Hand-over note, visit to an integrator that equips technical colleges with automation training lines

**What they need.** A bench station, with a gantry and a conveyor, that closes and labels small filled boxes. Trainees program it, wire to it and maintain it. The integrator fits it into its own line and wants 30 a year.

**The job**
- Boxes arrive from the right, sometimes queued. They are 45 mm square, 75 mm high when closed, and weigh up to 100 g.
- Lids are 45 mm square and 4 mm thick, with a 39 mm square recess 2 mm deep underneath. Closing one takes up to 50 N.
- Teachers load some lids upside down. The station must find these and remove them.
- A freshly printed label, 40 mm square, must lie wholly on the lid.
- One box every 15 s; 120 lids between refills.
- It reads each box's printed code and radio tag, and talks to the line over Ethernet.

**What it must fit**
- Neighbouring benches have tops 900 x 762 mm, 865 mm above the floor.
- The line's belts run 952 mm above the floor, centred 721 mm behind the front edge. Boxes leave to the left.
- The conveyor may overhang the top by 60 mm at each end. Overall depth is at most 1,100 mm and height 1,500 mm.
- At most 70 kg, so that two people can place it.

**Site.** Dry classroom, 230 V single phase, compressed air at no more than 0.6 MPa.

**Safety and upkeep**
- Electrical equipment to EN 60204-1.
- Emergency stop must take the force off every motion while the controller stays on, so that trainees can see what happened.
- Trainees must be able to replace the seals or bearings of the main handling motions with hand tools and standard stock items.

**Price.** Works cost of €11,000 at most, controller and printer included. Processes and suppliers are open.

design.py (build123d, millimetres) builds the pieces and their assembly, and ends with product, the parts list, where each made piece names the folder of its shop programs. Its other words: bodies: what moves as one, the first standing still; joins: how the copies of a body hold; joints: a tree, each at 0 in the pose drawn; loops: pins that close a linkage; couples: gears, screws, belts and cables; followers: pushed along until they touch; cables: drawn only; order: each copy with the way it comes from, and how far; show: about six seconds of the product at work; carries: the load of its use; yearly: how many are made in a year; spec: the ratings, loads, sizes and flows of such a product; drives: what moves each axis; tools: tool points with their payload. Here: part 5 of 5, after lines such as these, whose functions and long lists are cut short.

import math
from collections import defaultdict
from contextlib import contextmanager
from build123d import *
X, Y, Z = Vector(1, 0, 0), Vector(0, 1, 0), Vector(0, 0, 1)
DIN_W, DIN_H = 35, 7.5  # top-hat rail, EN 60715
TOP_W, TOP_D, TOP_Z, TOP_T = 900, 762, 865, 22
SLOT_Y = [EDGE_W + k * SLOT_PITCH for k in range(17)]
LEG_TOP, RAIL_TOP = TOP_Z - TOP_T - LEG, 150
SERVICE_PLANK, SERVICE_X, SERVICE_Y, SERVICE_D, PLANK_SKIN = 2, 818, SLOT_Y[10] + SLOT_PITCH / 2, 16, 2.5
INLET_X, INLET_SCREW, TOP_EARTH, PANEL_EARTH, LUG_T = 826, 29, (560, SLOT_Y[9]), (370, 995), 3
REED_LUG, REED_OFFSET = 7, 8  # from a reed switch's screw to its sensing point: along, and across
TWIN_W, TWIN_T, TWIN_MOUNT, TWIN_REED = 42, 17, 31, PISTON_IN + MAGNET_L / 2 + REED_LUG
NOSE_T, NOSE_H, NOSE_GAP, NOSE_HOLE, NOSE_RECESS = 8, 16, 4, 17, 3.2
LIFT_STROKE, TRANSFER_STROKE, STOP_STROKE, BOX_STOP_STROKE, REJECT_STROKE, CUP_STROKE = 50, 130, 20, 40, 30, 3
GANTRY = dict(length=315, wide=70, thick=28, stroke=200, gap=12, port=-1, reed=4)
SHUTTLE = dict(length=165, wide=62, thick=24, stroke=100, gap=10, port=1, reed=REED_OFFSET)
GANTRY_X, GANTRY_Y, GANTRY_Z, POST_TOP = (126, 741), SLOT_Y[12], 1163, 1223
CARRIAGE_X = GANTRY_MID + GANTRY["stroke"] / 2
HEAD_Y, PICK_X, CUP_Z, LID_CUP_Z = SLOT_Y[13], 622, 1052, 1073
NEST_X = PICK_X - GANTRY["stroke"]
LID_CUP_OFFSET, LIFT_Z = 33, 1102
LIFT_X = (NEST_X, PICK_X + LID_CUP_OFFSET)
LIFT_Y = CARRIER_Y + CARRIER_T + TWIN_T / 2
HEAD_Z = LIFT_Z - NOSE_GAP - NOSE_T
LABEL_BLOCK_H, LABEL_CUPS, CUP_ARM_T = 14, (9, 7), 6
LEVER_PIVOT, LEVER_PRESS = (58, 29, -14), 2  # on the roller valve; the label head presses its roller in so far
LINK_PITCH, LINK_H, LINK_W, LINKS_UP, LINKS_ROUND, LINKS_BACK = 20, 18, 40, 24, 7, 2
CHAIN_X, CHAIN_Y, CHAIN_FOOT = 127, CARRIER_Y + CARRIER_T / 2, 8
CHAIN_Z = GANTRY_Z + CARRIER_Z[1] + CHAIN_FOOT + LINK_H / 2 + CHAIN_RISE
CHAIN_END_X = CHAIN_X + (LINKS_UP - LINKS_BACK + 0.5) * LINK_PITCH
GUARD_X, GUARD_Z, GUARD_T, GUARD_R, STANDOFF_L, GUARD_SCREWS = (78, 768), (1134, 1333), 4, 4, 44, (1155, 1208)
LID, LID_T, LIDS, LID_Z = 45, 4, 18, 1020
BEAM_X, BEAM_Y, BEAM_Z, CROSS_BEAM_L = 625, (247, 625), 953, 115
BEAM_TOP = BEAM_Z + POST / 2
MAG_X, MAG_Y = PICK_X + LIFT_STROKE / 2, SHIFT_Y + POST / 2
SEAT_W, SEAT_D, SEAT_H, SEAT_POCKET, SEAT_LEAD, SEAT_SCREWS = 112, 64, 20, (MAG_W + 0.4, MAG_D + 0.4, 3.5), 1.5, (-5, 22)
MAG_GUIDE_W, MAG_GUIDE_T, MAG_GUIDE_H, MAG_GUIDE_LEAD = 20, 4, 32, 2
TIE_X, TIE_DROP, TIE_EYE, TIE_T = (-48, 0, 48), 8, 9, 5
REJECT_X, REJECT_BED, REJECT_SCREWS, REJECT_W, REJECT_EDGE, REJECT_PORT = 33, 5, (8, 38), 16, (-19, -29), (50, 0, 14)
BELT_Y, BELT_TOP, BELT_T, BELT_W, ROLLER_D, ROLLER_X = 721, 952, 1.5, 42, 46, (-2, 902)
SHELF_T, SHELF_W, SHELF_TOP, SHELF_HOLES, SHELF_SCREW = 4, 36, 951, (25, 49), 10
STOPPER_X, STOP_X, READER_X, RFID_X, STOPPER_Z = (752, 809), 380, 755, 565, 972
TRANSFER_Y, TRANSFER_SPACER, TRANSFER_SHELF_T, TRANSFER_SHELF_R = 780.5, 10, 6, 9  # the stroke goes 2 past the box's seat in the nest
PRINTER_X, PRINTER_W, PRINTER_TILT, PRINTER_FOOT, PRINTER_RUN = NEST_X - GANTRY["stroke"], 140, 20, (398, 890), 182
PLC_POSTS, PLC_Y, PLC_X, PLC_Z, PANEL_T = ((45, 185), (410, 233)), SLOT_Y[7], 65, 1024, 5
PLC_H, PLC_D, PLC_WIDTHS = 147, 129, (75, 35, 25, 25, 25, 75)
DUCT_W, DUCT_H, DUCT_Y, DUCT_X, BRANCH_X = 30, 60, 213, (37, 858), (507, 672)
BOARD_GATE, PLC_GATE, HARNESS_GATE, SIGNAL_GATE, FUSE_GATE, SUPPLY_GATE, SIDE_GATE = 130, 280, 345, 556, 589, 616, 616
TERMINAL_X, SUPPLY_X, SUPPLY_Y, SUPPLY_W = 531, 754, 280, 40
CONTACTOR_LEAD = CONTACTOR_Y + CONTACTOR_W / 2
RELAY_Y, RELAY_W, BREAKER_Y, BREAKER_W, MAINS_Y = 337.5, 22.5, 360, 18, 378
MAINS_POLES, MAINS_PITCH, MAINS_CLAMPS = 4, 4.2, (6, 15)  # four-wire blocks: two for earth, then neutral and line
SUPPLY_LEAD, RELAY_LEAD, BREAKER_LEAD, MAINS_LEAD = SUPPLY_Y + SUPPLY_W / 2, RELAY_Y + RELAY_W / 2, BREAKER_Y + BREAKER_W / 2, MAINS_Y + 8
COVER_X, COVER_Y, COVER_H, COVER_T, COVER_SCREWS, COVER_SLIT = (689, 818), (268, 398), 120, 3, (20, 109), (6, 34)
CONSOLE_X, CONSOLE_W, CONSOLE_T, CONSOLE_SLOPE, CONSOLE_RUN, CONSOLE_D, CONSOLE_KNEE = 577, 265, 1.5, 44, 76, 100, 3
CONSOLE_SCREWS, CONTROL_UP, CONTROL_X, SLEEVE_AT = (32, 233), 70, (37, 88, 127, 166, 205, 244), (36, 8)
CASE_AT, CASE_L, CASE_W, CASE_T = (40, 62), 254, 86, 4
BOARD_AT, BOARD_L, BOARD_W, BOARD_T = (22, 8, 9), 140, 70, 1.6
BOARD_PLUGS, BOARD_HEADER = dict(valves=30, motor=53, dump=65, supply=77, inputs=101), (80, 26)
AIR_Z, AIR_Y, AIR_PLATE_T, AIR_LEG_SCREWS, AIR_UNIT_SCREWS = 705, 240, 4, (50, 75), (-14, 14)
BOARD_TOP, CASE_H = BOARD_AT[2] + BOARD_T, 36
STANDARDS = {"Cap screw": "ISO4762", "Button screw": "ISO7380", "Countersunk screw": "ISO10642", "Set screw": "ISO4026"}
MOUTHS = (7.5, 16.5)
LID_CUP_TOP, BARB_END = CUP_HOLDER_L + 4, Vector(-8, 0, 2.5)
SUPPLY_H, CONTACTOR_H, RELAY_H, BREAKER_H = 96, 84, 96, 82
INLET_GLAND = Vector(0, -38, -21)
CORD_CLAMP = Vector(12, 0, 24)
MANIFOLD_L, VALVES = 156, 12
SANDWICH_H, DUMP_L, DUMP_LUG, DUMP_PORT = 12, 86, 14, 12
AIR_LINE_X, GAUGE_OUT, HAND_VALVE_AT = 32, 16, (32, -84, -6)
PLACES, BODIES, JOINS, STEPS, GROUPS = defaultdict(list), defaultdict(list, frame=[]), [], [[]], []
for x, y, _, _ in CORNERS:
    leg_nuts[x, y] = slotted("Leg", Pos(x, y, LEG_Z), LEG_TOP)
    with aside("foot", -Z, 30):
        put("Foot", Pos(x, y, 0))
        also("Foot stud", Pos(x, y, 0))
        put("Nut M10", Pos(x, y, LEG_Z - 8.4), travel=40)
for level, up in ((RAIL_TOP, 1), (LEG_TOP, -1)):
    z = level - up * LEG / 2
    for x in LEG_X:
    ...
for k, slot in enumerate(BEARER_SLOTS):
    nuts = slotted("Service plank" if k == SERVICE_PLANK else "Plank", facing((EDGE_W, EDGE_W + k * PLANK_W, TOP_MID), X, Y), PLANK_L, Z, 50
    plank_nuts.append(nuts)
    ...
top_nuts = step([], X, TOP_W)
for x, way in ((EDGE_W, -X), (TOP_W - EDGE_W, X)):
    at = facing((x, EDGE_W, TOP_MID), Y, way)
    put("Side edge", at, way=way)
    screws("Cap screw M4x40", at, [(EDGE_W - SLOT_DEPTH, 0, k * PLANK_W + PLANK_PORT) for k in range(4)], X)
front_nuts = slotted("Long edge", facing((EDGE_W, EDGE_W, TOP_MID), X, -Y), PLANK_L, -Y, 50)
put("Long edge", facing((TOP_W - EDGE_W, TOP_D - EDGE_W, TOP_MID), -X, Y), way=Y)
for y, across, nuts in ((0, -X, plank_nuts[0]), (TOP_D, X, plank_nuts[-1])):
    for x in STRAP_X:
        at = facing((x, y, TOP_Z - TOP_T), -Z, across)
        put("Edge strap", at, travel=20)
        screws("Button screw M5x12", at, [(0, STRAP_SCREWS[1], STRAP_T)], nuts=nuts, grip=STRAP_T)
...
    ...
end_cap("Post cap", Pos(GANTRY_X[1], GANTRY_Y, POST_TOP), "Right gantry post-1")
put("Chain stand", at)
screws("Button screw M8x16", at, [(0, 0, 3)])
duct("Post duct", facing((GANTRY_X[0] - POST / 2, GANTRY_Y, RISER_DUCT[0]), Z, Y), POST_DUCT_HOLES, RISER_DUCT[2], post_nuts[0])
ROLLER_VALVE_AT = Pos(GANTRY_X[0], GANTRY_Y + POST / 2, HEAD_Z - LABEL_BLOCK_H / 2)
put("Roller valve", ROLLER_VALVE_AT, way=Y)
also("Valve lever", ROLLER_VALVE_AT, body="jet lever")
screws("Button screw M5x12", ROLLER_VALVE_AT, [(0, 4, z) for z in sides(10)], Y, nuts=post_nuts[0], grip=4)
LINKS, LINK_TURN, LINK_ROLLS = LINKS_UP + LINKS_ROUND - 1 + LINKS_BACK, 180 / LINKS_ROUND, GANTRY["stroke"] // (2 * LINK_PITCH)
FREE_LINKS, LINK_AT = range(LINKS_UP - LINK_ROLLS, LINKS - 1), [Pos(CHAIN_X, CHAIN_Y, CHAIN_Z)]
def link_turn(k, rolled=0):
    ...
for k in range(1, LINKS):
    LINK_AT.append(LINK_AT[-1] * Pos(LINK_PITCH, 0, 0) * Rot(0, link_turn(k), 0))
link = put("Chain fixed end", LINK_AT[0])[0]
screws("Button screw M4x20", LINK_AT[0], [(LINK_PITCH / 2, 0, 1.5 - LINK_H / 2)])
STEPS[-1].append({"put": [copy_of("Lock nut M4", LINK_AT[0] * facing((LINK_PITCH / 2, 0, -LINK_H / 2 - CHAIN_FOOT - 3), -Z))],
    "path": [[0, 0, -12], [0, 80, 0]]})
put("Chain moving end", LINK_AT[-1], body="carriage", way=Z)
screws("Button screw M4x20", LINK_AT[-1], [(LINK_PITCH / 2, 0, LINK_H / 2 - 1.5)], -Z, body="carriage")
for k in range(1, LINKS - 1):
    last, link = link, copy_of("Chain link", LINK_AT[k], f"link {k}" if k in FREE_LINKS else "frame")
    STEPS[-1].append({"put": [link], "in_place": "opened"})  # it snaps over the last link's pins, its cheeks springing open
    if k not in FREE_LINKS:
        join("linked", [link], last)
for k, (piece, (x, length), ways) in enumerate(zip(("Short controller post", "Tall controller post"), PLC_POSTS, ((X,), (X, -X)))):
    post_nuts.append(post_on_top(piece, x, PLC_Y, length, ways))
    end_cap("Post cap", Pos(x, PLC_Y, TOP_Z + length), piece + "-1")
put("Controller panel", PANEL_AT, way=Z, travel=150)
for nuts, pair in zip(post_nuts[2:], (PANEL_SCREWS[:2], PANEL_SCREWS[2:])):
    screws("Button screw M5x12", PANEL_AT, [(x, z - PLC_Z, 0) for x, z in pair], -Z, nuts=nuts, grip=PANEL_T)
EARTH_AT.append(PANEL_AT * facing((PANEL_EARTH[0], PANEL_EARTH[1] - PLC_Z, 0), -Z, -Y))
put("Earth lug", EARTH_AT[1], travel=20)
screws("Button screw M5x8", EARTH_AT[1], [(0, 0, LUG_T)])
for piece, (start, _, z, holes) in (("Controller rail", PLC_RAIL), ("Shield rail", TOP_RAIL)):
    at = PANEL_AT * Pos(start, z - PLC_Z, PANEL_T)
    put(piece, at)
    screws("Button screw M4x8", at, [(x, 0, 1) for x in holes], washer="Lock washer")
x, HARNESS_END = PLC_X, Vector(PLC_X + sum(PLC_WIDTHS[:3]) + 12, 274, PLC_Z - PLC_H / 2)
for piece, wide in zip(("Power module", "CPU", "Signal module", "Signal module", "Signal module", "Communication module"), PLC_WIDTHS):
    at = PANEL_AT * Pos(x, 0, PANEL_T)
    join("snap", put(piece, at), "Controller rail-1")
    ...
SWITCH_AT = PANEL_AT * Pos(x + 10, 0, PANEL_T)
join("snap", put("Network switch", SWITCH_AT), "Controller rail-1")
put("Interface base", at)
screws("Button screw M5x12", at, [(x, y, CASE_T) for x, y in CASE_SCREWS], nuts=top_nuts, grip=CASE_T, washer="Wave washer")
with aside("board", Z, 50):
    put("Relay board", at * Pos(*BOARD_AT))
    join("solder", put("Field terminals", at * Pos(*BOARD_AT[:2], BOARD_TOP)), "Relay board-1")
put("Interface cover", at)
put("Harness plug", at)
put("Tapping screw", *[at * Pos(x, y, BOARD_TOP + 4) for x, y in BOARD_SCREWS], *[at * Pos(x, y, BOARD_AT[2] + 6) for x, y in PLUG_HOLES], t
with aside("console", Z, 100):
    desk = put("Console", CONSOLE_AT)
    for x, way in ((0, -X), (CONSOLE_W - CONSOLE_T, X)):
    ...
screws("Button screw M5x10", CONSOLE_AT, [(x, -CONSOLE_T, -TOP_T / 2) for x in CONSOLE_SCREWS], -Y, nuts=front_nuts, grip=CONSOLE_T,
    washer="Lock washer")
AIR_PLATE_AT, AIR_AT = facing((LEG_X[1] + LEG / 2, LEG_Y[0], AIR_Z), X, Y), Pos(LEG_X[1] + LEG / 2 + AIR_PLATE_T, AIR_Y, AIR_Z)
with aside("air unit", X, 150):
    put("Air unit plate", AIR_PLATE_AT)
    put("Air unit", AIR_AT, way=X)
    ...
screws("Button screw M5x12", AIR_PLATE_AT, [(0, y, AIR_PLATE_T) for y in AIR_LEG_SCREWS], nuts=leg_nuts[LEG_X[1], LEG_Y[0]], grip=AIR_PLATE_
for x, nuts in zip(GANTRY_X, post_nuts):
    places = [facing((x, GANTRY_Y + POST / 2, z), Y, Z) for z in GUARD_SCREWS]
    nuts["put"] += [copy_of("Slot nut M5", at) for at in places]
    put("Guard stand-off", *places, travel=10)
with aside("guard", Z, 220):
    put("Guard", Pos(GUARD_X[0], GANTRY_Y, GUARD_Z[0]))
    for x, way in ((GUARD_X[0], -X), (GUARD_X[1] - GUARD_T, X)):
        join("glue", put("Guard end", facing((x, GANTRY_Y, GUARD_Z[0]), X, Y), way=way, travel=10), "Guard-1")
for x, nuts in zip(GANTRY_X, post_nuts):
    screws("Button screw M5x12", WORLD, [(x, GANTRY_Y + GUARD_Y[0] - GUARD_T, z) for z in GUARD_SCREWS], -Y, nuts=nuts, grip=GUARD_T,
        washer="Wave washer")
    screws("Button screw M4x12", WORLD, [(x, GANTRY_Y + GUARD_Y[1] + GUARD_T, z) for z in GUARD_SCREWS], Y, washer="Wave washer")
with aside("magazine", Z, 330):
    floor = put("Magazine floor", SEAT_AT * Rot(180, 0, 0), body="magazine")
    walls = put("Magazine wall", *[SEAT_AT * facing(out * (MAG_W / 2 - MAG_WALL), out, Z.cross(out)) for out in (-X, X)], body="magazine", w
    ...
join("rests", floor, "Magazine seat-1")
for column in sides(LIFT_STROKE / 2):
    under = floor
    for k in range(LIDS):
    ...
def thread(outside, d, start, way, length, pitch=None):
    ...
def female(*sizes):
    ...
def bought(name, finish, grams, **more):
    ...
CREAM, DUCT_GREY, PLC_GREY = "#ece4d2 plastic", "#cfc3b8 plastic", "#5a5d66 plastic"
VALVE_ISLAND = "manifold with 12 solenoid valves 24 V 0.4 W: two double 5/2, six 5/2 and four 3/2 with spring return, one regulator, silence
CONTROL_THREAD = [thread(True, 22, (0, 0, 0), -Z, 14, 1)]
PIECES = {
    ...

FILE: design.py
    "Shield rail": bought("slotted top-hat rail 35 x 7.5, 381 long", "zinc steel", 125, material="steel"),
    "Power module": bought("PLC power module 230 V to 24 V 8 A", PLC_GREY, 740),
    "Communication module": bought("PLC serial and RFID interface module 24 V 3 W", PLC_GREY, 480),
    "CPU": bought("PLC CPU with display, 24 V 6 W", PLC_GREY, 400),
    "CPU display": bought("PLC CPU with display, 24 V 6 W", "black plastic", 3),
    "Signal module": bought("PLC module, 8 inputs and 8 outputs, 24 V 1 W", PLC_GREY, 230),
    "Cord grip": bought("PLC module, 8 inputs and 8 outputs, 24 V 1 W", PLC_GREY, 3),
    "Label strip": bought("PLC module, 8 inputs and 8 outputs, 24 V 1 W", "#c3d0e0 plastic", 2),
    "Network switch": bought("industrial Ethernet switch 24 V 3 W", "#b9a583 paint", 300),
    "Signal terminals": bought("three-tier sensor terminal blocks for top-hat rail, with 24 V and 0 V bars, 10 A", "white plastic", 110),
    "Fuse terminals": bought("fuse terminal blocks for top-hat rail, 24 V, with fuses of 1 A, 1 A and 3 A", "#e8875a plastic", 45),
    "Supply terminals": bought("0 V terminal blocks for top-hat rail, 10 A", "#3f6fc0 plastic", 70),
    "Mains terminals": bought("four-wire terminal blocks for top-hat rail: line, neutral and two bridged for earth, 230 V 10 A", "#8d8f92 plastic", 40),
    "Power supply": bought("power supply 230 V to 24 V 5 A, with fuse", "black plastic", 420),
    "Safety relay": bought("two-channel safety relay 24 V 2 W, monitored reset, force-guided contacts 5 A", "dark grey plastic", 190),
    "Contactor": bought("two-pole modular contactor 230 V 20 A, coil 24 V 2 W", "#d8d8d4 plastic", 120),
    "Circuit breaker": bought("two-pole circuit breaker 230 V 6 A with 30 mA residual current trip", "#d8d8d4 plastic", 130),
    "Front duct": bought("slotted wiring duct 30 x 60, 821 long", DUCT_GREY, 230, material="PVC"),
    "Side duct": bought("slotted wiring duct 30 x 60, 437 long", DUCT_GREY, 115, material="PVC"),
    "Branch duct": bought("slotted wiring duct 30 x 60, 172 long", DUCT_GREY, 50, material="PVC"),
    "Post duct": bought("slotted wiring duct 30 x 25, 306 long", DUCT_GREY, 50, material="PVC"),
    "Mains inlet": bought("boxed mains inlet IEC 60320 C14, 230 V, with two-pole switch, 4 A fuse and cord gland", "black plastic", 70),
    "Grommet": bought("grommet 12 for a 16 hole", "black rubber", 1, material="rubber"),
    "Earth lug": bought("earth ring terminal M5 with toothed washer", "nickel", 3, material="brass C260"),
    "Cord clamp": bought("screw-down cord grip for 5 cord", "black plastic", 2),
    "Socket box": bought("surface socket 230 V 16 A, CEE 7/3", "white plastic", 140),
    "Mains plug": bought("mains plug CEE 7/7", "black plastic", 45),
    "Valve manifold": bought(VALVE_ISLAND, "aluminium", 320),
    "Solenoid valve": bought(VALVE_ISLAND, "#8d8f92 plastic", 35),
    "Double solenoid valve": bought(VALVE_ISLAND, "#8d8f92 plastic", 42),
    "Sandwich regulator": bought(VALVE_ISLAND, "aluminium", 30),
    "Dump valve": bought("soft-start and dump valve G1/8, 24 V 1.5 W, exhausts when off, with silencer", "#c9c5bb paint", 210),
    "Ejector": bought("vacuum ejector, nozzle 0.5", "white plastic", 20),
    "Vacuum switch": bought("PNP vacuum switch 24 V 20 mA", "#8d8f92 plastic", 30),
    "Air unit": bought("air service unit G1/8: hand valve, filter regulator and gauge", "#c9c5bb paint", 300,
        threads=[female(4, (0, y, 0), X, 9) for y in AIR_UNIT_SCREWS]),
    "Filter bowl": bought("air service unit G1/8: hand valve, filter regulator and gauge", "#77787a plastic", 30),
    "Shut-off knob": bought("air service unit G1/8: hand valve, filter regulator and gauge", "#b3170f plastic", 15),
    "Gauge": bought("air service unit G1/8: hand valve, filter regulator and gauge", "black plastic", 45),
    "Gauge dial": bought("air service unit G1/8: hand valve, filter regulator and gauge", "white plastic", 3),
    "Emergency stop": bought("22 mm console operator: push button, selector switch or emergency stop", "#f0503c plastic", 35, threads=CONTROL_THREAD),
    "Selector": bought("22 mm console operator: push button, selector switch or emergency stop", "black plastic", 18, threads=CONTROL_THREAD),
    "Start button": bought("22 mm console operator: push button, selector switch or emergency stop", "#12c4a8 plastic", 15, threads=CONTROL_THREAD),
    "Stop button": bought("22 mm console operator: push button, selector switch or emergency stop", "#f06a58 plastic", 15, threads=CONTROL_THREAD),
    "Reset button": bought("22 mm console operator: push button, selector switch or emergency stop", "#74c8f2 plastic", 15, threads=CONTROL_THREAD),
    "Bezel": bought("22 mm console operator: push button, selector switch or emergency stop", "chrome", 4),
    "Emergency disc": bought("emergency stop disc 60", "#f2e04a plastic", 3),
    "Legend plate": bought("legend plate 30 x 48", "black plastic", 2),
    "Contact block": bought("block of two contacts 24 V 6 A with ring nut", "dark grey plastic", 22, threads=[thread(False, 22, (0, 0, 0), Z, 13, 1)]),
    "Field terminals": bought("double-deck board terminal strip, 2 x 20 poles, 8 A", "#2a2622 plastic", 55),
    "Harness plug": bought("37-pole D-sub plug and socket in a hood", CREAM, 90),

    **{name: {"bought": STANDARDS[name.split(" M")[0]] + " M" + name.split(" M")[1],
        "finish": "zinc steel"} for name in PLACES if " screw M" in name},
}

AIR, MOST_AIR = 0.5, 0.6  # MPa: as set, and the most that the line gives
SHUTTLE_AIR = 0.3  # the shuttle has no guard, so its valve's own regulator keeps it under 75 N


def force(bore, rod=0, pistons=1, air=AIR):
    return round(air * pistons * math.pi / 4 * (bore**2 - rod**2))


# A double-acting cylinder is rated by its weaker stroke. One valve works both stoppers, in opposition; they are listed as two axes
AXES = {  # on, moves, at, axis, range, newtons, mm a second
    "gantry": ("frame", "carriage", (CARRIAGE_X, GANTRY_Y, GANTRY_Z), -X, (0, GANTRY["stroke"]), force(16, 10, 2), 200),
    "lid lift": ("carriage", "lid lift", (LIFT_X[1], LIFT_Y, LIFT_Z), -Z, (0, LIFT_STROKE), force(10, 6, 2), 100),
    "label lift": ("carriage", "label lift", (LIFT_X[0], LIFT_Y, LIFT_Z), -Z, (0, LIFT_STROKE), force(10, 6, 2), 100),
    "shuttle": ("frame", "shuttle", SHUTTLE_AT.position, Y, (0, SHUTTLE["stroke"]), force(16, 10, 2, SHUTTLE_AIR), 150),
    "shift": ("frame", "magazine", SHIFT_AT.position, -X, (0, LIFT_STROKE), force(10, 6, 2), 100),
    "reject": ("frame", "reject", (PICK_X + REJECT_X, HEAD_Y, LID_Z + 2), -X, (0, REJECT_STROKE), force(6) - 3, 150),
    "transfer": ("frame", "transfer", TRANSFER_AT.position, -Y, (0, TRANSFER_STROKE), force(10, 6, 2), 100),
    "box stop": ("frame", "box stop", (STOP_X, BELT_Y + 50, STOPPER_Z), -Y, (0, BOX_STOP_STROKE), force(10, 6), 100),
    "exit stopper": ("frame", "exit stopper", (STOPPER_X[0], BELT_Y + 50, STOPPER_Z), -Y, (-STOP_STROKE, 0), force(10, 6), 100),
    "entry stopper": ("frame", "entry stopper", (STOPPER_X[1], BELT_Y + 50, STOPPER_Z), -Y, (0, STOP_STROKE), force(10, 6), 100),
}


def joint(name, kind, on, moves, at, axis, **more):
    return {"name": name, "type": kind, "on": on, "moves": moves, "at": list(at), "axis": list(axis), **more}


CLOSING_PIN = LINKS_UP - 1
CHAIN_PINS = [k for k in range(FREE_LINKS[0], LINKS) if k != CLOSING_PIN]


def chain_pin(k):
    """The links before the closing pin hang from the frame, and those after it from the carriage."""
    before, after = f"link {k - 1}" if k - 1 in FREE_LINKS else "frame", f"link {k}" if k in FREE_LINKS else "carriage"
    on, moves, axis = (before, after, Y) if k < CLOSING_PIN else (after, before, -Y)
    return joint(f"chain {k}", "hinge", on, moves, LINK_AT[k].position, axis, range=[-3 - link_turn(k), LINK_TURN + 3 - link_turn(k)], limp=True)


def gantry_run(rolls):
    """The gantry's travel, with the chain's loop rolling along."""
    led = [k for k in CHAIN_PINS if k not in (FREE_LINKS[0], CLOSING_PIN + 4)]
    return [{"move": {"gantry": 2 * LINK_PITCH * n, **{f"chain {k}": link_turn(k, n) - link_turn(k) for k in led}}, "seconds": 0.2,
        "steady": True} for n in rolls]


# ---------------------------------------------------------------- tubes and cables

TUBE, FEED_TUBE, WIRE, CORD, LANE, _ = 4, 6, 2.5, 5, 4.2, None
BLACK, BLUE, EARTH = "black rubber", "#3f6fc0 plastic", "#9cc43a plastic"
CABLES = []


def run(d, body, *corners, bend=3.6):
    """Straight runs on one body, bent to so many diameters at the corners. A coordinate given as _ stays as it was."""
    points = [Vector(corners[0])]
    for corner in corners[1:]:
        points.append(Vector(*[old if new is None else new for old, new in zip(points[-1], corner)]))
    ways = [(b - a).normalized() for a, b in zip(points, points[1:])]
    stops = [(points[0], ways[0])]
    for point, before, after in zip(points[1:], ways, ways[1:]):
        cut = bend * d * math.tan(math.radians(before.get_angle(after)) / 2)
        stops += [(point - before * cut, before), (point + after * cut, after)]
    stops.append((points[-1], ways[-1]))
    return [stop(body, *b) for a, b in zip([None, *stops], stops) if a is None or (b[0] - a[0]).dot(b[1]) > 0.5]


def stop(body, point, way):
    return [body, [round(v, 2) for v in point], [round(v, 3) for v in Vector(way).normalized()]]


def cable(d, *runs, finish=BLACK):
    """Between two runs it hangs free."""
    CABLES.append({"d": d, "finish": finish, "through": [point for part in runs for point in part]})


def plain(d, *corners, finish=BLACK):
    cable(d, run(d, "frame", *corners), finish=finish)


def mouth(piece, n, point, lead=0):
    """Where a tube or lead enters copy n."""
    return (PLACES[piece][n - 1] * Pos(point) * Pos(math.copysign(lead, point[0]), 0, 0)).position


def regulator(n, lead=0, piece="Flow regulator", branch=0):
    return mouth(piece, n, (14, 0, MOUTHS[branch]), lead)


def reed(n, end, lead=0):
    return mouth("Reed switch", n, (end * 11 - REED_LUG, REED_OFFSET, 2.5), lead)


FRONT_LANE, REAR_LANE, FEEDER_LANE, SIDE_LANE = 706, 752, 800, 838
PLC_UNDER, PLC_LANE, DUCT_LOW = PLC_Z - PLC_H / 2, 262, TOP_Z + 12
TERMINAL_FRONT, TERMINAL_REAR, TERMINAL_Z = SLOT_Y[6] - 33, SLOT_Y[6] + 33, TOP_Z + 20


def from_valve(k, port):
    """Out of the manifold and into the valve's lane under the belt, which two valves may share."""
    return (MANIFOLD_AT * Pos(20 + 10.5 * k, 29, 6 + 7 * port)).position, (_, FRONT_LANE + LANE * min(VALVES - 1 - k, 8 + k), _)


def duct_level(n):
    return DUCT_LOW + (WIRE + 0.3) * (n % 13)


def to_input(n, x):
    """From that place in the front duct to the input's pole on the signal terminals."""
    pole = Vector(TERMINAL_X + 4 + 6 * (n % 8), TERMINAL_FRONT, DUCT_LOW + 7 * (n // 8))
    return (x, DUCT_Y, duct_level(n)), (pole.X, _, _), pole


def from_input(n):
    *_, pole = to_input(n, 0)
    return pole, (pole.X, DUCT_Y, duct_level(n))


def into_cover(y, level, reach):
    """From the front duct, by the right branch and a slit of the cover, to a unit of that length."""
    return (BRANCH_X[1], DUCT_Y, DUCT_LOW + LANE * level), (_, y, _), (SUPPLY_X - reach / 2, _, _)


def by_front_duct(n, x):
    """From a side or branch duct to the gate under the controller."""
    return (x, DUCT_Y, duct_level(n)), (PLC_GATE, _, _), (_, PLC_LANE, _)


def riser(n):
    """Twelve places, two deep, in the post's duct and in the chain."""
    return GANTRY_X[0] - 27 + (n % 2 - 0.5) * 5, LANE * (n // 2 - 2.5), (0.5 - n % 2) * 4.6


def to_post(k, port):
    return *from_valve(k, port), (riser(port)[0], _, DUCT_LOW + LANE * (k + 1) + 1)


def over_gantry(d, n, table, carriage, *hanging):
    x, across, up = riser(n)
    rise = run(d, "frame", *table, (x, GANTRY_Y + across, _), (_, _, POST_TOP), (_, CHAIN_Y + across, CHAIN_Z - 25), (_, _, CHAIN_Z + up),
        (CHAIN_X + 20, _, _))
    links = [stop(f"link {k}" if k in FREE_LINKS else "frame", (LINK_AT[k] * Pos(LINK_PITCH / 2, across, up)).position,
        LINK_AT[k].x_axis.direction) for k in (FREE_LINKS[0] - 1, *FREE_LINKS)]
    cable(d, rise, links, run(d, "carriage", (LINK_AT[-1] * Pos(LINK_PITCH / 2, across, up)).position, *carriage), *hanging)


# Air: the service unit feeds the manifold through the dump valve. Valves 0 to 8 work the cylinders, and 9 to 11 the ejectors
plain(FEED_TUBE, (AIR_AT * Pos(AIR_LINE_X, 36, 0)).position, (_, AIR_Y + 80, _), (_, _, LEG_TOP), (SERVICE_X, SERVICE_Y + 2.6, _), (_, _, TOP_Z + 45),
    (_, SLOT_Y[14], _), (_, SLOT_Y[15], TOP_Z + 33), (_, REAR_LANE, _), (NEST_X + 54, _, _), (_, SLOT_Y[15] + 15, _), (_, SLOT_Y[14], TOP_Z + DUMP_PORT),
    (DUMP_AT * Pos(DUMP_L - DUMP_LUG, 0, DUMP_PORT)).position)
plain(FEED_TUBE, (DUMP_AT * Pos(DUMP_LUG, 0, DUMP_PORT)).position, (MANIFOLD_AT * Pos(MANIFOLD_L - 13, 0, 12)).position)
BEHIND, FAN_X, HEAD_LOW = GANTRY_Y + 51, CHAIN_END_X - 40, GANTRY_Z - 51
for port in (0, 1):
    y, inward = BEHIND + LANE * (1 - port), regulator(11 + port, 40)
    over_gantry(TUBE, 6 + port, to_post(GANTRY_VALVE, port), [(FAN_X - 30 - 5 * port, _, _), (_, BEHIND, _), (_, _, HEAD_LOW), (_, GANTRY_Y, _), inward,
        regulator(11 + port)])
    over_gantry(TUBE, 8 + port, to_post(1, port), [(FAN_X, _, _), (_, y, _), (regulator(15 + port).X, _, CHAIN_Z - 75),
        (_, _, regulator(15 + port).Z + y - regulator(15 + port).Y), regulator(15 + port)])
    over_gantry(TUBE, 10 + port, to_post(2, port), [(FAN_X - 50, _, _), (NEST_X + 50, y, _), (NEST_X + 25, _, CHAIN_Z - 62),
        (regulator(13 + port).X, _, _), (_, _, regulator(13 + port).Z + y - regulator(13 + port).Y), regulator(13 + port)])
    for k, end in ((3, regulator(3 + port)), (4, regulator(5 + port)), (5, regulator(1 + port, piece="Branch regulator"))):
        beside_shelf = [(_, TRANSFER_Y + 25, _), (_, _, end.Z - 16)] * (end.Y > TRANSFER_Y + 60)
        plain(TUBE, *from_valve(k, port), (end.X, _, _), *beside_shelf, (_, end.Y, _), end)
    branch, other = regulator(1 + port, piece="Branch regulator", branch=1), regulator(2 - port)
    plain(TUBE, branch, (_, _, branch.Z - 16 - 5 * port), (other.X, other.Y, _), other, finish="clear")
    end, x = regulator(7 + port), BRANCH_X[1] + 5 + LANE * port
    cable(TUBE, run(TUBE, "frame", *from_valve(SHUTTLE_VALVE, port), (FEEDER_LANE + LANE, _, _), (_, COVER_Y[1] + 32, DUCT_LOW + 5 * port),
        (COVER_X[1] - 50 + 5 * port, _, _), (_, _, BEAM_Z - 8 + 5 * port), (x, _, TOP_Z + DUCT_H + 4), (_, end.Y + SHUTTLE["stroke"] / 2, _)),
        run(TUBE, "shuttle", (end.X + 16, end.Y, end.Z - 15), (end.X, _, _), end))
    end = regulator(9 + port)
    plain(TUBE, *from_valve(SHIFT_VALVE, port), (FEEDER_LANE, _, _), (_, end.Y, DUCT_LOW + 3 + 5 * port), (end.X, _, _), end)
end = regulator(1, piece="Meter-in regulator")
plain(TUBE, *from_valve(8, 0), (PICK_X + 94, _, _), (_, HEAD_Y + 40, _), (end.X, _, end.Z), end)
plain(TUBE, (MANIFOLD_AT * Pos(13, 0, 12)).position, (GANTRY_X[0] + 18, _, _), (_, GANTRY_Y + 24, _), (_, _, HEAD_Z - 22))
end = regulator(2, piece="Meter-in regulator")
plain(TUBE, (GANTRY_X[0] + 40, GANTRY_Y + 24, HEAD_Z + 8), (_, _, HEAD_Z + 30), (_, end.Y, _), (_, _, end.Z), end)

# Vacuum: each ejector draws through its switch from the lid cup, the label head or the box cup
# A hanging tube or lead is fixed level with the middle of its stroke, so that it reaches both ends
VACUUM_OUT, BOX_CUP_PORT = [], (TRANSFER_AT * Pos(0, 9, NOSE_GAP + NOSE_T + 2.5)).position
for k, (ejector, switch) in enumerate(zip(EJECTOR_X[::-1], VACUUM_SWITCH_X)):
    plain(TUBE, *from_valve(9 + k, 0), (ejector, _, _), (_, SLOT_Y[14] + 48, _))
    plain(TUBE, (ejector, SLOT_Y[14] + 28, TOP_Z + 32), (_, _, TOP_Z + 52 + 5 * k), (switch, SLOT_Y[14] + 21, _), (_, _, TOP_Z + 36))
    VACUUM_OUT.append([(switch, SLOT_Y[14] + 34, TOP_Z + 20), (_, FRONT_LANE + LANE * k, _)])
over_gantry(TUBE, 4, [*VACUUM_OUT[0], (riser(4)[0], _, _), (_, SLOT_Y[14], DUCT_LOW + 1)],
    [(FAN_X - 10, _, _), (_, BEHIND, _), (_, _, HEAD_Z - 15), (FAN_X + 12, _, _)],
    [stop("lid cup", (PLACES["Barb elbow"][0] * Pos(BARB_END)).position, X)])
over_gantry(TUBE, 5, [*VACUUM_OUT[1], (riser(5)[0], _, _), (_, SLOT_Y[14], DUCT_LOW + 1)],
    [(FAN_X - 20, _, _), (_, BEHIND, _), (_, _, HEAD_Z - 30), (FAN_X - 38, _, _)],
    [stop("label lift", (NEST_X + TWIN_W / 2 + 10, HEAD_Y, HEAD_Z - 5), -X)])
cable(TUBE, run(TUBE, "frame", *VACUUM_OUT[2], (NEST_X + 50, _, _), (_, TRANSFER_Y, _), (_, _, SHELF_TOP + 30)),
    run(TUBE, "transfer", (NEST_X + 20, TRANSFER_Y + TRANSFER_STROKE / 2, SHELF_TOP + 85), (NEST_X, _, SHELF_TOP + 125), (_, BOX_CUP_PORT.Y, _),
        BOX_CUP_PORT))

# Supply rails
#   230 V, 1.3 A line cabinet > mains inlet, switch and fuse 4 A > circuit breaker, 30 mA > mains terminals > PLC power module,
#                power supply, and through the contactor the printer's socket
#   Earth        mains inlet > past the breaker > earth blocks of the mains terminals, one wire to a clamp > each mains cord, power supply,
#                a stud on the top and a stud on the controller's panel. Toothed slot nuts and washers bond the planks through the
#                bearers, and the edges and the console through the straps
#   24 V, 8 A    PLC power module > CPU, signal and communication modules, network switch, 0.6 A in all; it feeds no field lead
#   24 V, 5 A    power supply > fuse terminals: 1 A > signal terminals > sensors and buttons; 1 A > safety relay's own supply;
#                3 A > its contacts > contactor's coil, and relay board, resetting fuse F1 > dump valve, belt motor, and by the harness the PLC's outputs
#   0 V          supply terminals, tied to earth in the power supply
# Outputs, 15: harness > board > valve cable > 14 coils of 17 mA; relay K1 > belt motor, 0.6 A and 1.3 A at peak
# Inputs, 20: signal terminals > input cable > board > harness. 0 to 3 gantry and lift reeds, through the chain; 4 to 6 box stop and transfer
#   reeds; 7 to 9 vacuum switches; 10 and 11 shuttle reeds; 12 shift reed; 13 through-beam pair; 15 to 18 start, stop, mode
#   and reset; 19 the safety relay's state
# Stop: the mushroom's two closed contacts, or the first selector, drop the safety relay. The belt stops, the printer's contactor opens, and the dump valve exhausts all
#   cylinders, so none moves on or keeps its force. The relay stays out until reset is pressed and let go. The air then rises slowly: lifts,
#   shuttle and transfer creep home, while gantry and magazine, on double solenoid valves, stay until the PLC has seen those home
# Each cable but an earth wire holds all the cores of its unit, and is drawn as one
# Data: printer, code reader and RFID head > communication module; CPU and communication module > network switch
CARRIAGE_REEDS = [  # the switch, the end that its lead leaves by, and the way to it from the chain
    (7, -1, [(FAN_X - 15, _, _), reed(7, -1, 15)]),
    (8, 1, [(FAN_X - 5, _, _), (_, reed(8, 1).Y, _), (FAN_X + 20, _, _), reed(8, 1, 15)]),
    (9, -1, [(FAN_X - 60, _, _), (_, reed(9, -1).Y, _), (reed(9, -1).X, _, _)]),
    (10, -1, [(FAN_X + 6, _, _), (_, reed(10, -1).Y, _), (reed(10, -1).X, _, _)]),
]
for n, (switch, end, path) in enumerate(CARRIAGE_REEDS):
    table = [*from_input(n), (BOARD_GATE - 12, _, _), (_, PLC_LANE, _), (riser(n)[0], PLC_Y + 40, DUCT_LOW + 3 * (n // 2))]
    over_gantry(WIRE, n, table, [*path, reed(switch, end)])


def from_belt(n, *corners):
    """Down from a unit behind the belt, and under it to the side duct."""
    return *corners, (_, _, TOP_Z + 20 + n % 3 * 3), (_, REAR_LANE - 6 - n // 3 * 3, _), (SIDE_LANE, _, _), (_, SLOT_Y[14], _), (_, SLOT_Y[13],
        duct_level(n))


for n, (switch, end, side) in enumerate(((1, 1, -32), (2, -1, 36), (3, -1, 36)), 4):
    out = reed(switch, end, 12)
    beside_shelf = [(_, TRANSFER_Y + 30, _)] * (out.Y > TRANSFER_Y + 100)
    plain(WIRE, *from_belt(n, reed(switch, end), out, (out.X + side, _, _), *beside_shelf), *to_input(n, SIDE_LANE))
for n, x in enumerate(VACUUM_SWITCH_X, 7):
    plain(WIRE, (x, SLOT_Y[14] + 8, TOP_Z + 20), (_, SIDE_GATE, _), (SIDE_DUCT_X, _, duct_level(n)), *to_input(n, SIDE_DUCT_X))
for n, (switch, end) in enumerate(((4, -1), (5, 1)), 10):
    out = reed(switch, end, 10)
    cable(WIRE, run(WIRE, "shuttle", reed(switch, end), out, (out.X - 15, _, _)),
        run(WIRE, "frame", (BRANCH_X[0] + 9 - 3 * (n % 2), out.Y + SHUTTLE["stroke"] / 2, TOP_Z + DUCT_H + 3), (_, COVER_Y[1] + 20, _),
            (_, _, DUCT_LOW + 20 + n % 2 * 3), (_, COVER_Y[1] - 10, _), *to_input(n, BRANCH_X[0] + 6)))
FEEDER_DROP = (COVER_X[1] - 38, COVER_Y[1] + 44)


def from_feeder(n, x):
    return (MAG_X + 40, FEEDER_DROP[1] - x, LID_Z - 36), (_, _, BEAM_TOP), (FEEDER_DROP[0] + x, _, _), (_, _, DUCT_LOW + 12 + x), (BRANCH_X[1] + 5, _,
        _), *to_input(n, BRANCH_X[1] + 5)


plain(WIRE, reed(6, -1), (FEEDER_DROP[0] + 6, _, _), (_, FEEDER_DROP[1] - 6, _), *from_feeder(12, 6)[3:])
SENSOR_X, SENSOR_Z = SEAT_W / 2 + MAG_GUIDE_T + 5.5, LID_Z - 6
cable(WIRE, run(WIRE, "magazine", (MAG_X + SENSOR_X, MAG_Y - 10, SENSOR_Z), (_, MAG_Y - 30, _)), run(WIRE, "frame", *from_feeder(13, 0)))
cable(WIRE, run(WIRE, "magazine", (MAG_X - SENSOR_X, MAG_Y - 10, SENSOR_Z), (_, MAG_Y - (SEAT_D + TIE_T) / 2, LID_Z - TIE_DROP - TIE_EYE),
    (MAG_X + SENSOR_X, _, _), (_, MAG_Y - 46, _)), run(WIRE, "frame", *from_feeder(13, 3)))
end = (PLACES["Photocell"][0] * Pos(0, 54, 14)).position
plain(WIRE, *from_belt(14, end, (_, end.Y + 12, _), (STOP_X - 46, _, _)), *to_input(14, SIDE_LANE))

# The console's six leads share one sleeve as far as the duct
SLEEVE = [(CONSOLE_X + CONSOLE_W - 6, SLEEVE_AT[0], TOP_Z + SLEEVE_AT[1]), (TOP_W - 12, _, _), (TOP_W - 16, 105, _), (SIDE_DUCT_X, 160, TOP_Z + 22),
    (_, DUCT_Y - 18, TOP_Z + 28)]
plain(10, *SLEEVE)
BOARD_END = (CASE_AT[1] + BOARD_AT[1] + BOARD_W - 1, TOP_Z + BOARD_TOP + 5)
PLUG_X = {name: CASE_AT[0] + BOARD_AT[0] + x for name, x in BOARD_PLUGS.items()}
for n, at in enumerate(PLACES["Contact block"]):
    start = (at * Pos(0, 14, 25)).position
    inside = run(WIRE, "frame", start, (_, SLEEVE[0][1], SLEEVE[0][2] + 2), (start.X + 14, _, _))
    ends = into_cover(RELAY_LEAD, n, RELAY_H) if n < 2 else to_input(13 + n, 0)[1:]
    cable(WIRE, inside, run(10, "frame", *SLEEVE)[1:], run(WIRE, "frame", (SIDE_DUCT_X, DUCT_Y - 12, TOP_Z + 28), (_, DUCT_Y, _),
        (SIDE_DUCT_X - 90, _, duct_level(n)), *ends))

# Mains
clamped, MAINS_LEFT, MAINS_RIGHT = (CORD_CLAMP_AT * Pos(CORD_CLAMP)).position, SUPPLY_X - 33, SUPPLY_X + 33
plain(CORD, (INLET_AT * Pos(INLET_GLAND)).position, (_, SERVICE_Y + 18, _), (SERVICE_X, SERVICE_Y - 3, _), (_, _, clamped.Z),
    (SIDE_LANE, SERVICE_Y - 45, _), (_, clamped.Y, _), (SUPPLY_X + BREAKER_H / 2, _, _))
*EARTH_POLES, NEUTRAL_POLE, LINE_POLE = (MAINS_Y + MAINS_PITCH * (k + 0.5) for k in range(MAINS_POLES))
stripped = Vector(SUPPLY_X + BREAKER_H / 2 + 3, clamped.Y, clamped.Z)  # here the inlet cord's earth core leaves its sheath
plain(WIRE, stripped, (_, EARTH_POLES[1], _), (MAINS_RIGHT, _, _), finish=EARTH)
for pole, z, finish in ((LINE_POLE, DUCT_LOW, BLACK), (NEUTRAL_POLE, DUCT_LOW + 3, BLUE)):
    plain(WIRE, (SUPPLY_X - BREAKER_H / 2, BREAKER_Y + 4, z + 12), (COVER_X[0] + 12, _, _), (_, pole, _), (MAINS_LEFT, _, _), finish=finish)
    plain(WIRE, (MAINS_RIGHT, pole, z), (COVER_X[1] - 6, _, _), (_, SUPPLY_LEAD, _), (SUPPLY_X + SUPPLY_H / 2, _, _), finish=finish)
plain(WIRE, (MAINS_RIGHT, EARTH_POLES[0], DUCT_LOW + 6), (COVER_X[1] - 6, _, _), (_, SUPPLY_LEAD, _), (SUPPLY_X + SUPPLY_H / 2, _, _), finish=EARTH)
top_lug, panel_lug = ((at * Pos(18, 0, LUG_T)).position for at in EARTH_AT)
plain(WIRE, (MAINS_LEFT, MAINS_LEAD, DUCT_LOW - 2), (top_lug.X + 16, _, _), (_, top_lug.Y, top_lug.Z), top_lug, finish=EARTH)
plain(WIRE, (MAINS_LEFT, MAINS_LEAD, DUCT_LOW + 1), (panel_lug.X, _, _), (_, panel_lug.Y, _), panel_lug, finish=EARTH)
plain(CORD, (MAINS_LEFT, MAINS_LEAD, DUCT_LOW + 6), (BRANCH_X[0], _, _), (_, SLOT_Y[9] + 16, _), (SOCKET_AT.position.X + 38, _, _))
# The contactor's leads: line and neutral in, the same out to the socket's cord beside the terminals, and its coil's from the safety relay
plain(WIRE, (MAINS_RIGHT, (NEUTRAL_POLE + LINE_POLE) / 2, DUCT_LOW + 16), (COVER_X[1] - 6, _, _), (_, CONTACTOR_LEAD, _),
    (SUPPLY_X + CONTACTOR_H / 2, _, _))
plain(WIRE, (SUPPLY_X - CONTACTOR_H / 2, CONTACTOR_LEAD, DUCT_LOW - 4), (COVER_X[0] + 12, _, _), (_, MAINS_LEAD - 4, _), (MAINS_LEFT, _, _))
plain(WIRE, (SUPPLY_X + RELAY_H / 2, RELAY_LEAD, DUCT_LOW + 20), (COVER_X[1] - 6, _, _), (_, CONTACTOR_LEAD, _), (SUPPLY_X + CONTACTOR_H / 2, _, _))
plain(CORD, (MAINS_LEFT, MAINS_LEAD, DUCT_LOW + 12), (BRANCH_X[1], _, _), (_, DUCT_Y - 7, _), (BOARD_GATE - 7, _, _), (_, PLC_LANE, _), (_, _, PLC_UNDER))
plain(CORD, (SOCKET_AT * Pos(0, -8, 99)).position, (_, _, TOP_Z + 128), (CORD_AT * Pos(0, 0, 45)).position, CORD_AT.position)

# 24 V
for k in range(1, 5):
    plain(WIRE, (PLC_X + PLC_WIDTHS[0] - 10, PLC_LANE + 20 + 3 * k, PLC_UNDER), (_, _, PLC_UNDER - 12), (PLC_X + sum(PLC_WIDTHS[:k]) + 12, _, _),
        (_, _, PLC_UNDER))
plain(WIRE, (PLC_X + PLC_WIDTHS[0] - 16, PLC_LANE - 28, PLC_UNDER), (_, _, PLC_UNDER - 16), (SWITCH_AT.position.X + 16, PLC_LANE, _),
    (_, _, PLC_Z - 54))
for level, (x, finish) in enumerate(((FUSE_GATE - 6, BLACK), (SUPPLY_GATE, BLUE))):
    plain(WIRE, (x, TERMINAL_FRONT, TERMINAL_Z), (_, DUCT_Y, _), *into_cover(SUPPLY_LEAD, level, SUPPLY_H), finish=finish)
    plain(WIRE, (x, TERMINAL_REAR, TERMINAL_Z), (_, TERMINAL_REAR + 12 + LANE * level, _), (SIGNAL_GATE - 12 * level, _, _), (_, TERMINAL_REAR, _),
        finish=finish)
plain(WIRE, *from_input(19), *into_cover(RELAY_LEAD, 2, RELAY_H))  # with the reset button's second contact
plain(TUBE, (FUSE_GATE + 3, TERMINAL_FRONT, TERMINAL_Z), (_, DUCT_Y, _), *into_cover(RELAY_LEAD, 3, RELAY_H))
plain(TUBE, (PLUG_X["supply"], *BOARD_END), (_, DUCT_Y, _), *into_cover(RELAY_LEAD, 4, RELAY_H))
plain(8, (SIGNAL_GATE, SLOT_Y[6] - 20, TOP_Z + 40), (_, DUCT_Y, _), (PLUG_X["inputs"], _, BOARD_END[1]), (_, BOARD_END[0], _))
plain(TUBE, (PLACES["Belt motor"][0] * Pos(0, 0, 85)).position, (_, SLOT_Y[11], _), (PLUG_X["motor"], SLOT_Y[10], BOARD_END[1] + 6),
    (_, PLC_LANE, BOARD_END[1]), (_, BOARD_END[0], _))
plain(7, (MANIFOLD_AT * Pos(100, -27, 12)).position, (_, PLC_LANE - 8, BOARD_END[1]), (PLUG_X["valves"], _, _), (_, BOARD_END[0], _))
plain(TUBE, (DUMP_AT * Pos(20, 0, 48)).position, (HARNESS_GATE + 10, _, _), (_, HEAD_Y, _), (_, SLOT_Y[11], BOARD_END[1]), (_, PLC_LANE - 18, _),
    (PLUG_X["dump"], _, _), (_, BOARD_END[0], _))

# Data
DATA_X = PLC_X + sum(PLC_WIDTHS[:-1]) + 12
plain(TUBE, (READER_X, BELT_Y - 78.5, SHELF_TOP + 17), (_, SIDE_GATE, _), (READER_X + 25, _, SHELF_TOP + 38), (READER_X + 55, _, SHELF_TOP + 30),
    (_, _, DUCT_LOW + 8), (SIDE_DUCT_X + 4, _, _), *by_front_duct(3, SIDE_DUCT_X + 4), (_, _, PLC_UNDER))
plain(TUBE, *from_belt(0, (RFID_X, BELT_Y + 84.5, SHELF_TOP + 14), (_, BELT_Y + 102, _)), *by_front_duct(0, SIDE_LANE)[:-1],
    (_, PLC_LANE + 12, _), (_, _, PLC_UNDER))
plain(CORD, (PRINTER_X + PRINTER_W / 2, SLOT_Y[9], TOP_Z + 70), (PRINTER_X + 120, _, _), (_, PLC_Y - 20, TOP_Z + 40), (DATA_X + 35, _, _),
    (_, _, PLC_UNDER))
for k, (finish, x) in enumerate((("white plastic", PLC_X + PLC_WIDTHS[0] + 17), ("#a9c8ea plastic", DATA_X))):
    socket = (SWITCH_AT * Pos(16, -2 - 30 * k, DIN_H + 102)).position
    plain(CORD, socket, (_, DUCT_Y - 22 + 8 * k, _), (socket.X + 18 * k + 6, _, PLC_Z - 42 - 14 * k),
        (PLC_POSTS[1][0] - 4, DUCT_Y + 40, PLC_Z - 46 - 6 * k), (_, PLC_Y - 34 - 6 * k, PLC_Z - 70), (_, _, TOP_Z + 6), (x, _, _), (_, _, PLC_UNDER),
        finish=finish)

# The harness has 37 lines: 20 inputs, 15 outputs, the stopped 24 V and 0 V. Each can be measured on the field terminals
# A ribbon links the board to the harness plug; the harness loops over its plug, and crosses the duct to the signal modules
plain(WIRE, *[Vector(*CASE_AT, TOP_Z) + (x, y, BOARD_TOP + 10) for x, y in ((BOARD_AT[0] + BOARD_HEADER[0], BOARD_AT[1] + BOARD_HEADER[1]),
    (BOARD_AT[0] + 125, CASE_W / 2), (170, CASE_W / 2))], finish="grey plastic")
HARNESS = [((208, 68, 36), (0, 0.2, 1)), ((200, 34, 72), (-0.25, -1, 0)), ((190, -2, 40), -Z), ((224, -20, 7), X), ((284, 22, 7), (0.5, 1, 0))]
cable(11, [stop("frame", Vector(*CASE_AT, TOP_Z) + at, way) for at, way in HARNESS],
    run(11, "frame", (HARNESS_GATE, DUCT_Y - 25, TOP_Z + 22), (_, HARNESS_END.Y, _), (HARNESS_END.X, _, _), HARNESS_END), finish=CREAM)

# ---------------------------------------------------------------- the product

LID_CUP_GIVE, LID_RUN = LID_Z + LID_T - (LID_CUP_Z - LIFT_STROKE), HEAD_Y - MAG_Y
AHEAD = {"shuttle": {"after": {"lid": LID_RUN}}}  # the lowest lid goes out ahead of the pusher
product = {
    "name": "SMC HAS-207 lidding and labelling station",
    "yearly": 30,
    "pieces": PIECES,
    "bodies": dict(BODIES),
    "joins": JOINS,
    "joints": [
        *[joint(name, "slide", on, moves, at, axis, range=list(ends), **AHEAD.get(name, {})) for name,
            (on, moves, at, axis, ends, _, _) in AXES.items()],
        joint("belt", "hinge", "frame", "drive roller", DRIVE_AT.position, -Y),
        joint("idler", "hinge", "frame", "idler roller", IDLER_AT.position, -Y),
        joint("lid cup", "slide", "lid lift", "lid cup", (PICK_X, HEAD_Y, HEAD_Z), Z, range=[0, CUP_STROKE]),
        joint("lid", "slide", "magazine", "lid", (PICK_X, MAG_Y, LID_Z), Y, range=[0, LID_RUN],
            comes_out=True),  # the cup lifts it off at the end
        joint("jet lever", "hinge", "frame", "jet lever", (ROLLER_VALVE_AT * Pos(LEVER_PIVOT)).position, -Y, range=[0, 12]),
        *[chain_pin(k) for k in sorted(CHAIN_PINS, key=lambda k: k if k < CLOSING_PIN else 2 * LINKS - k)],
    ],
    "loops": [{"between": [f"link {CLOSING_PIN - 1}", f"link {CLOSING_PIN}"], "at": list(LINK_AT[CLOSING_PIN].position), "axis": list(Y)}],
    "followers": [{"joint": "jet lever", "between": ["Valve lever-1", "Label head-1"], "toward": -1}],
    "couples": [{"follows": "idler", "drive": "belt", "between": ["Drive roller-1", "Idler roller-1"], "belt": "Belt-1"}],
    "drives": [
        *[{"joint": name, "by": CYLINDERS[name], "rated": newtons, "peak": newtons if name == "shuttle" else round(newtons * MOST_AIR / AIR),
            "speed": speed} for name, (*_, newtons, speed) in AXES.items()],
        {"joint": "belt", "by": ["Belt motor-1", "Motor shaft-1"], "rated": 1, "peak": 2, "speed": 360},
    ],
    "tools": [{"on": "Lid cup-1", "at": [PICK_X, HEAD_Y, LID_CUP_Z], "payload_kg": 0.05},
        {"on": "Label head-1", "at": [NEST_X, HEAD_Y, CUP_Z], "payload_kg": 0.05}],
    "cables": CABLES,
    "order": STEPS[0],
    "show": [
        {"move": {"belt": 360, "exit stopper": -STOP_STROKE, "entry stopper": STOP_STROKE, "box stop": BOX_STOP_STROKE, "shift": LIFT_STROKE,
            "reject": REJECT_STROKE}, "seconds": 0.8},
        {"move": {"transfer": TRANSFER_STROKE, "exit stopper": 0, "entry stopper": 0, "shift": 0, "reject": 0}, "seconds": 0.8},
        {"move": {"shuttle": SHUTTLE["stroke"] - LID_RUN}, "seconds": 0.1, "steady": True},
        {"move": {"shuttle": SHUTTLE["stroke"], "lid": LID_RUN}, "seconds": 0.6, "steady": True},
        {"move": {"lid lift": LIFT_STROKE, "lid cup": LID_CUP_GIVE}, "seconds": 0.5},
        {"move": {"lid lift": 0, "lid cup": 0, "shuttle": 0}, "seconds": 0.6},
        *gantry_run(range(1, LINK_ROLLS + 1)),
        {"move": {"lid lift": LIFT_STROKE}, "seconds": 0.5},  # meanwhile the label head, raised, takes its label
        {"move": {"lid lift": 0}, "seconds": 0.5},
        *gantry_run(range(LINK_ROLLS - 1, -1, -1)),
        {"move": {"label lift": LIFT_STROKE}, "seconds": 0.5},
        {"move": {"label lift": 0, "transfer": 0, "box stop": 0}, "seconds": 0.8},
        {"move": {"belt": 720}, "seconds": 0.8},
    ],
    "carries": [{"on": ["Platform-1"], "newtons": round(force(10, 0, 2) * MOST_AIR / AIR)}],  # the lift that closes the box
    "spec": {
        "grams": 57000,
        "size": [None, None, GUARD_Z[1]],
        "volts": 230,
        "watts": 300,
        "loads": [{"in": CYLINDERS[name][k], "bar": 6} for name, k in (("gantry", 1), ("lid lift", 0))],
        "flows": [{"of": "air", "bar": 0.9, "in": [NEST_X + TWIN_W / 2 - 6, HEAD_Y, HEAD_Z - 5],
            "out": [NEST_X - LABEL_CUPS[0], HEAD_Y + LABEL_CUPS[1], HEAD_Z - LABEL_BLOCK_H + 6], "bore": 2}],
    },
}
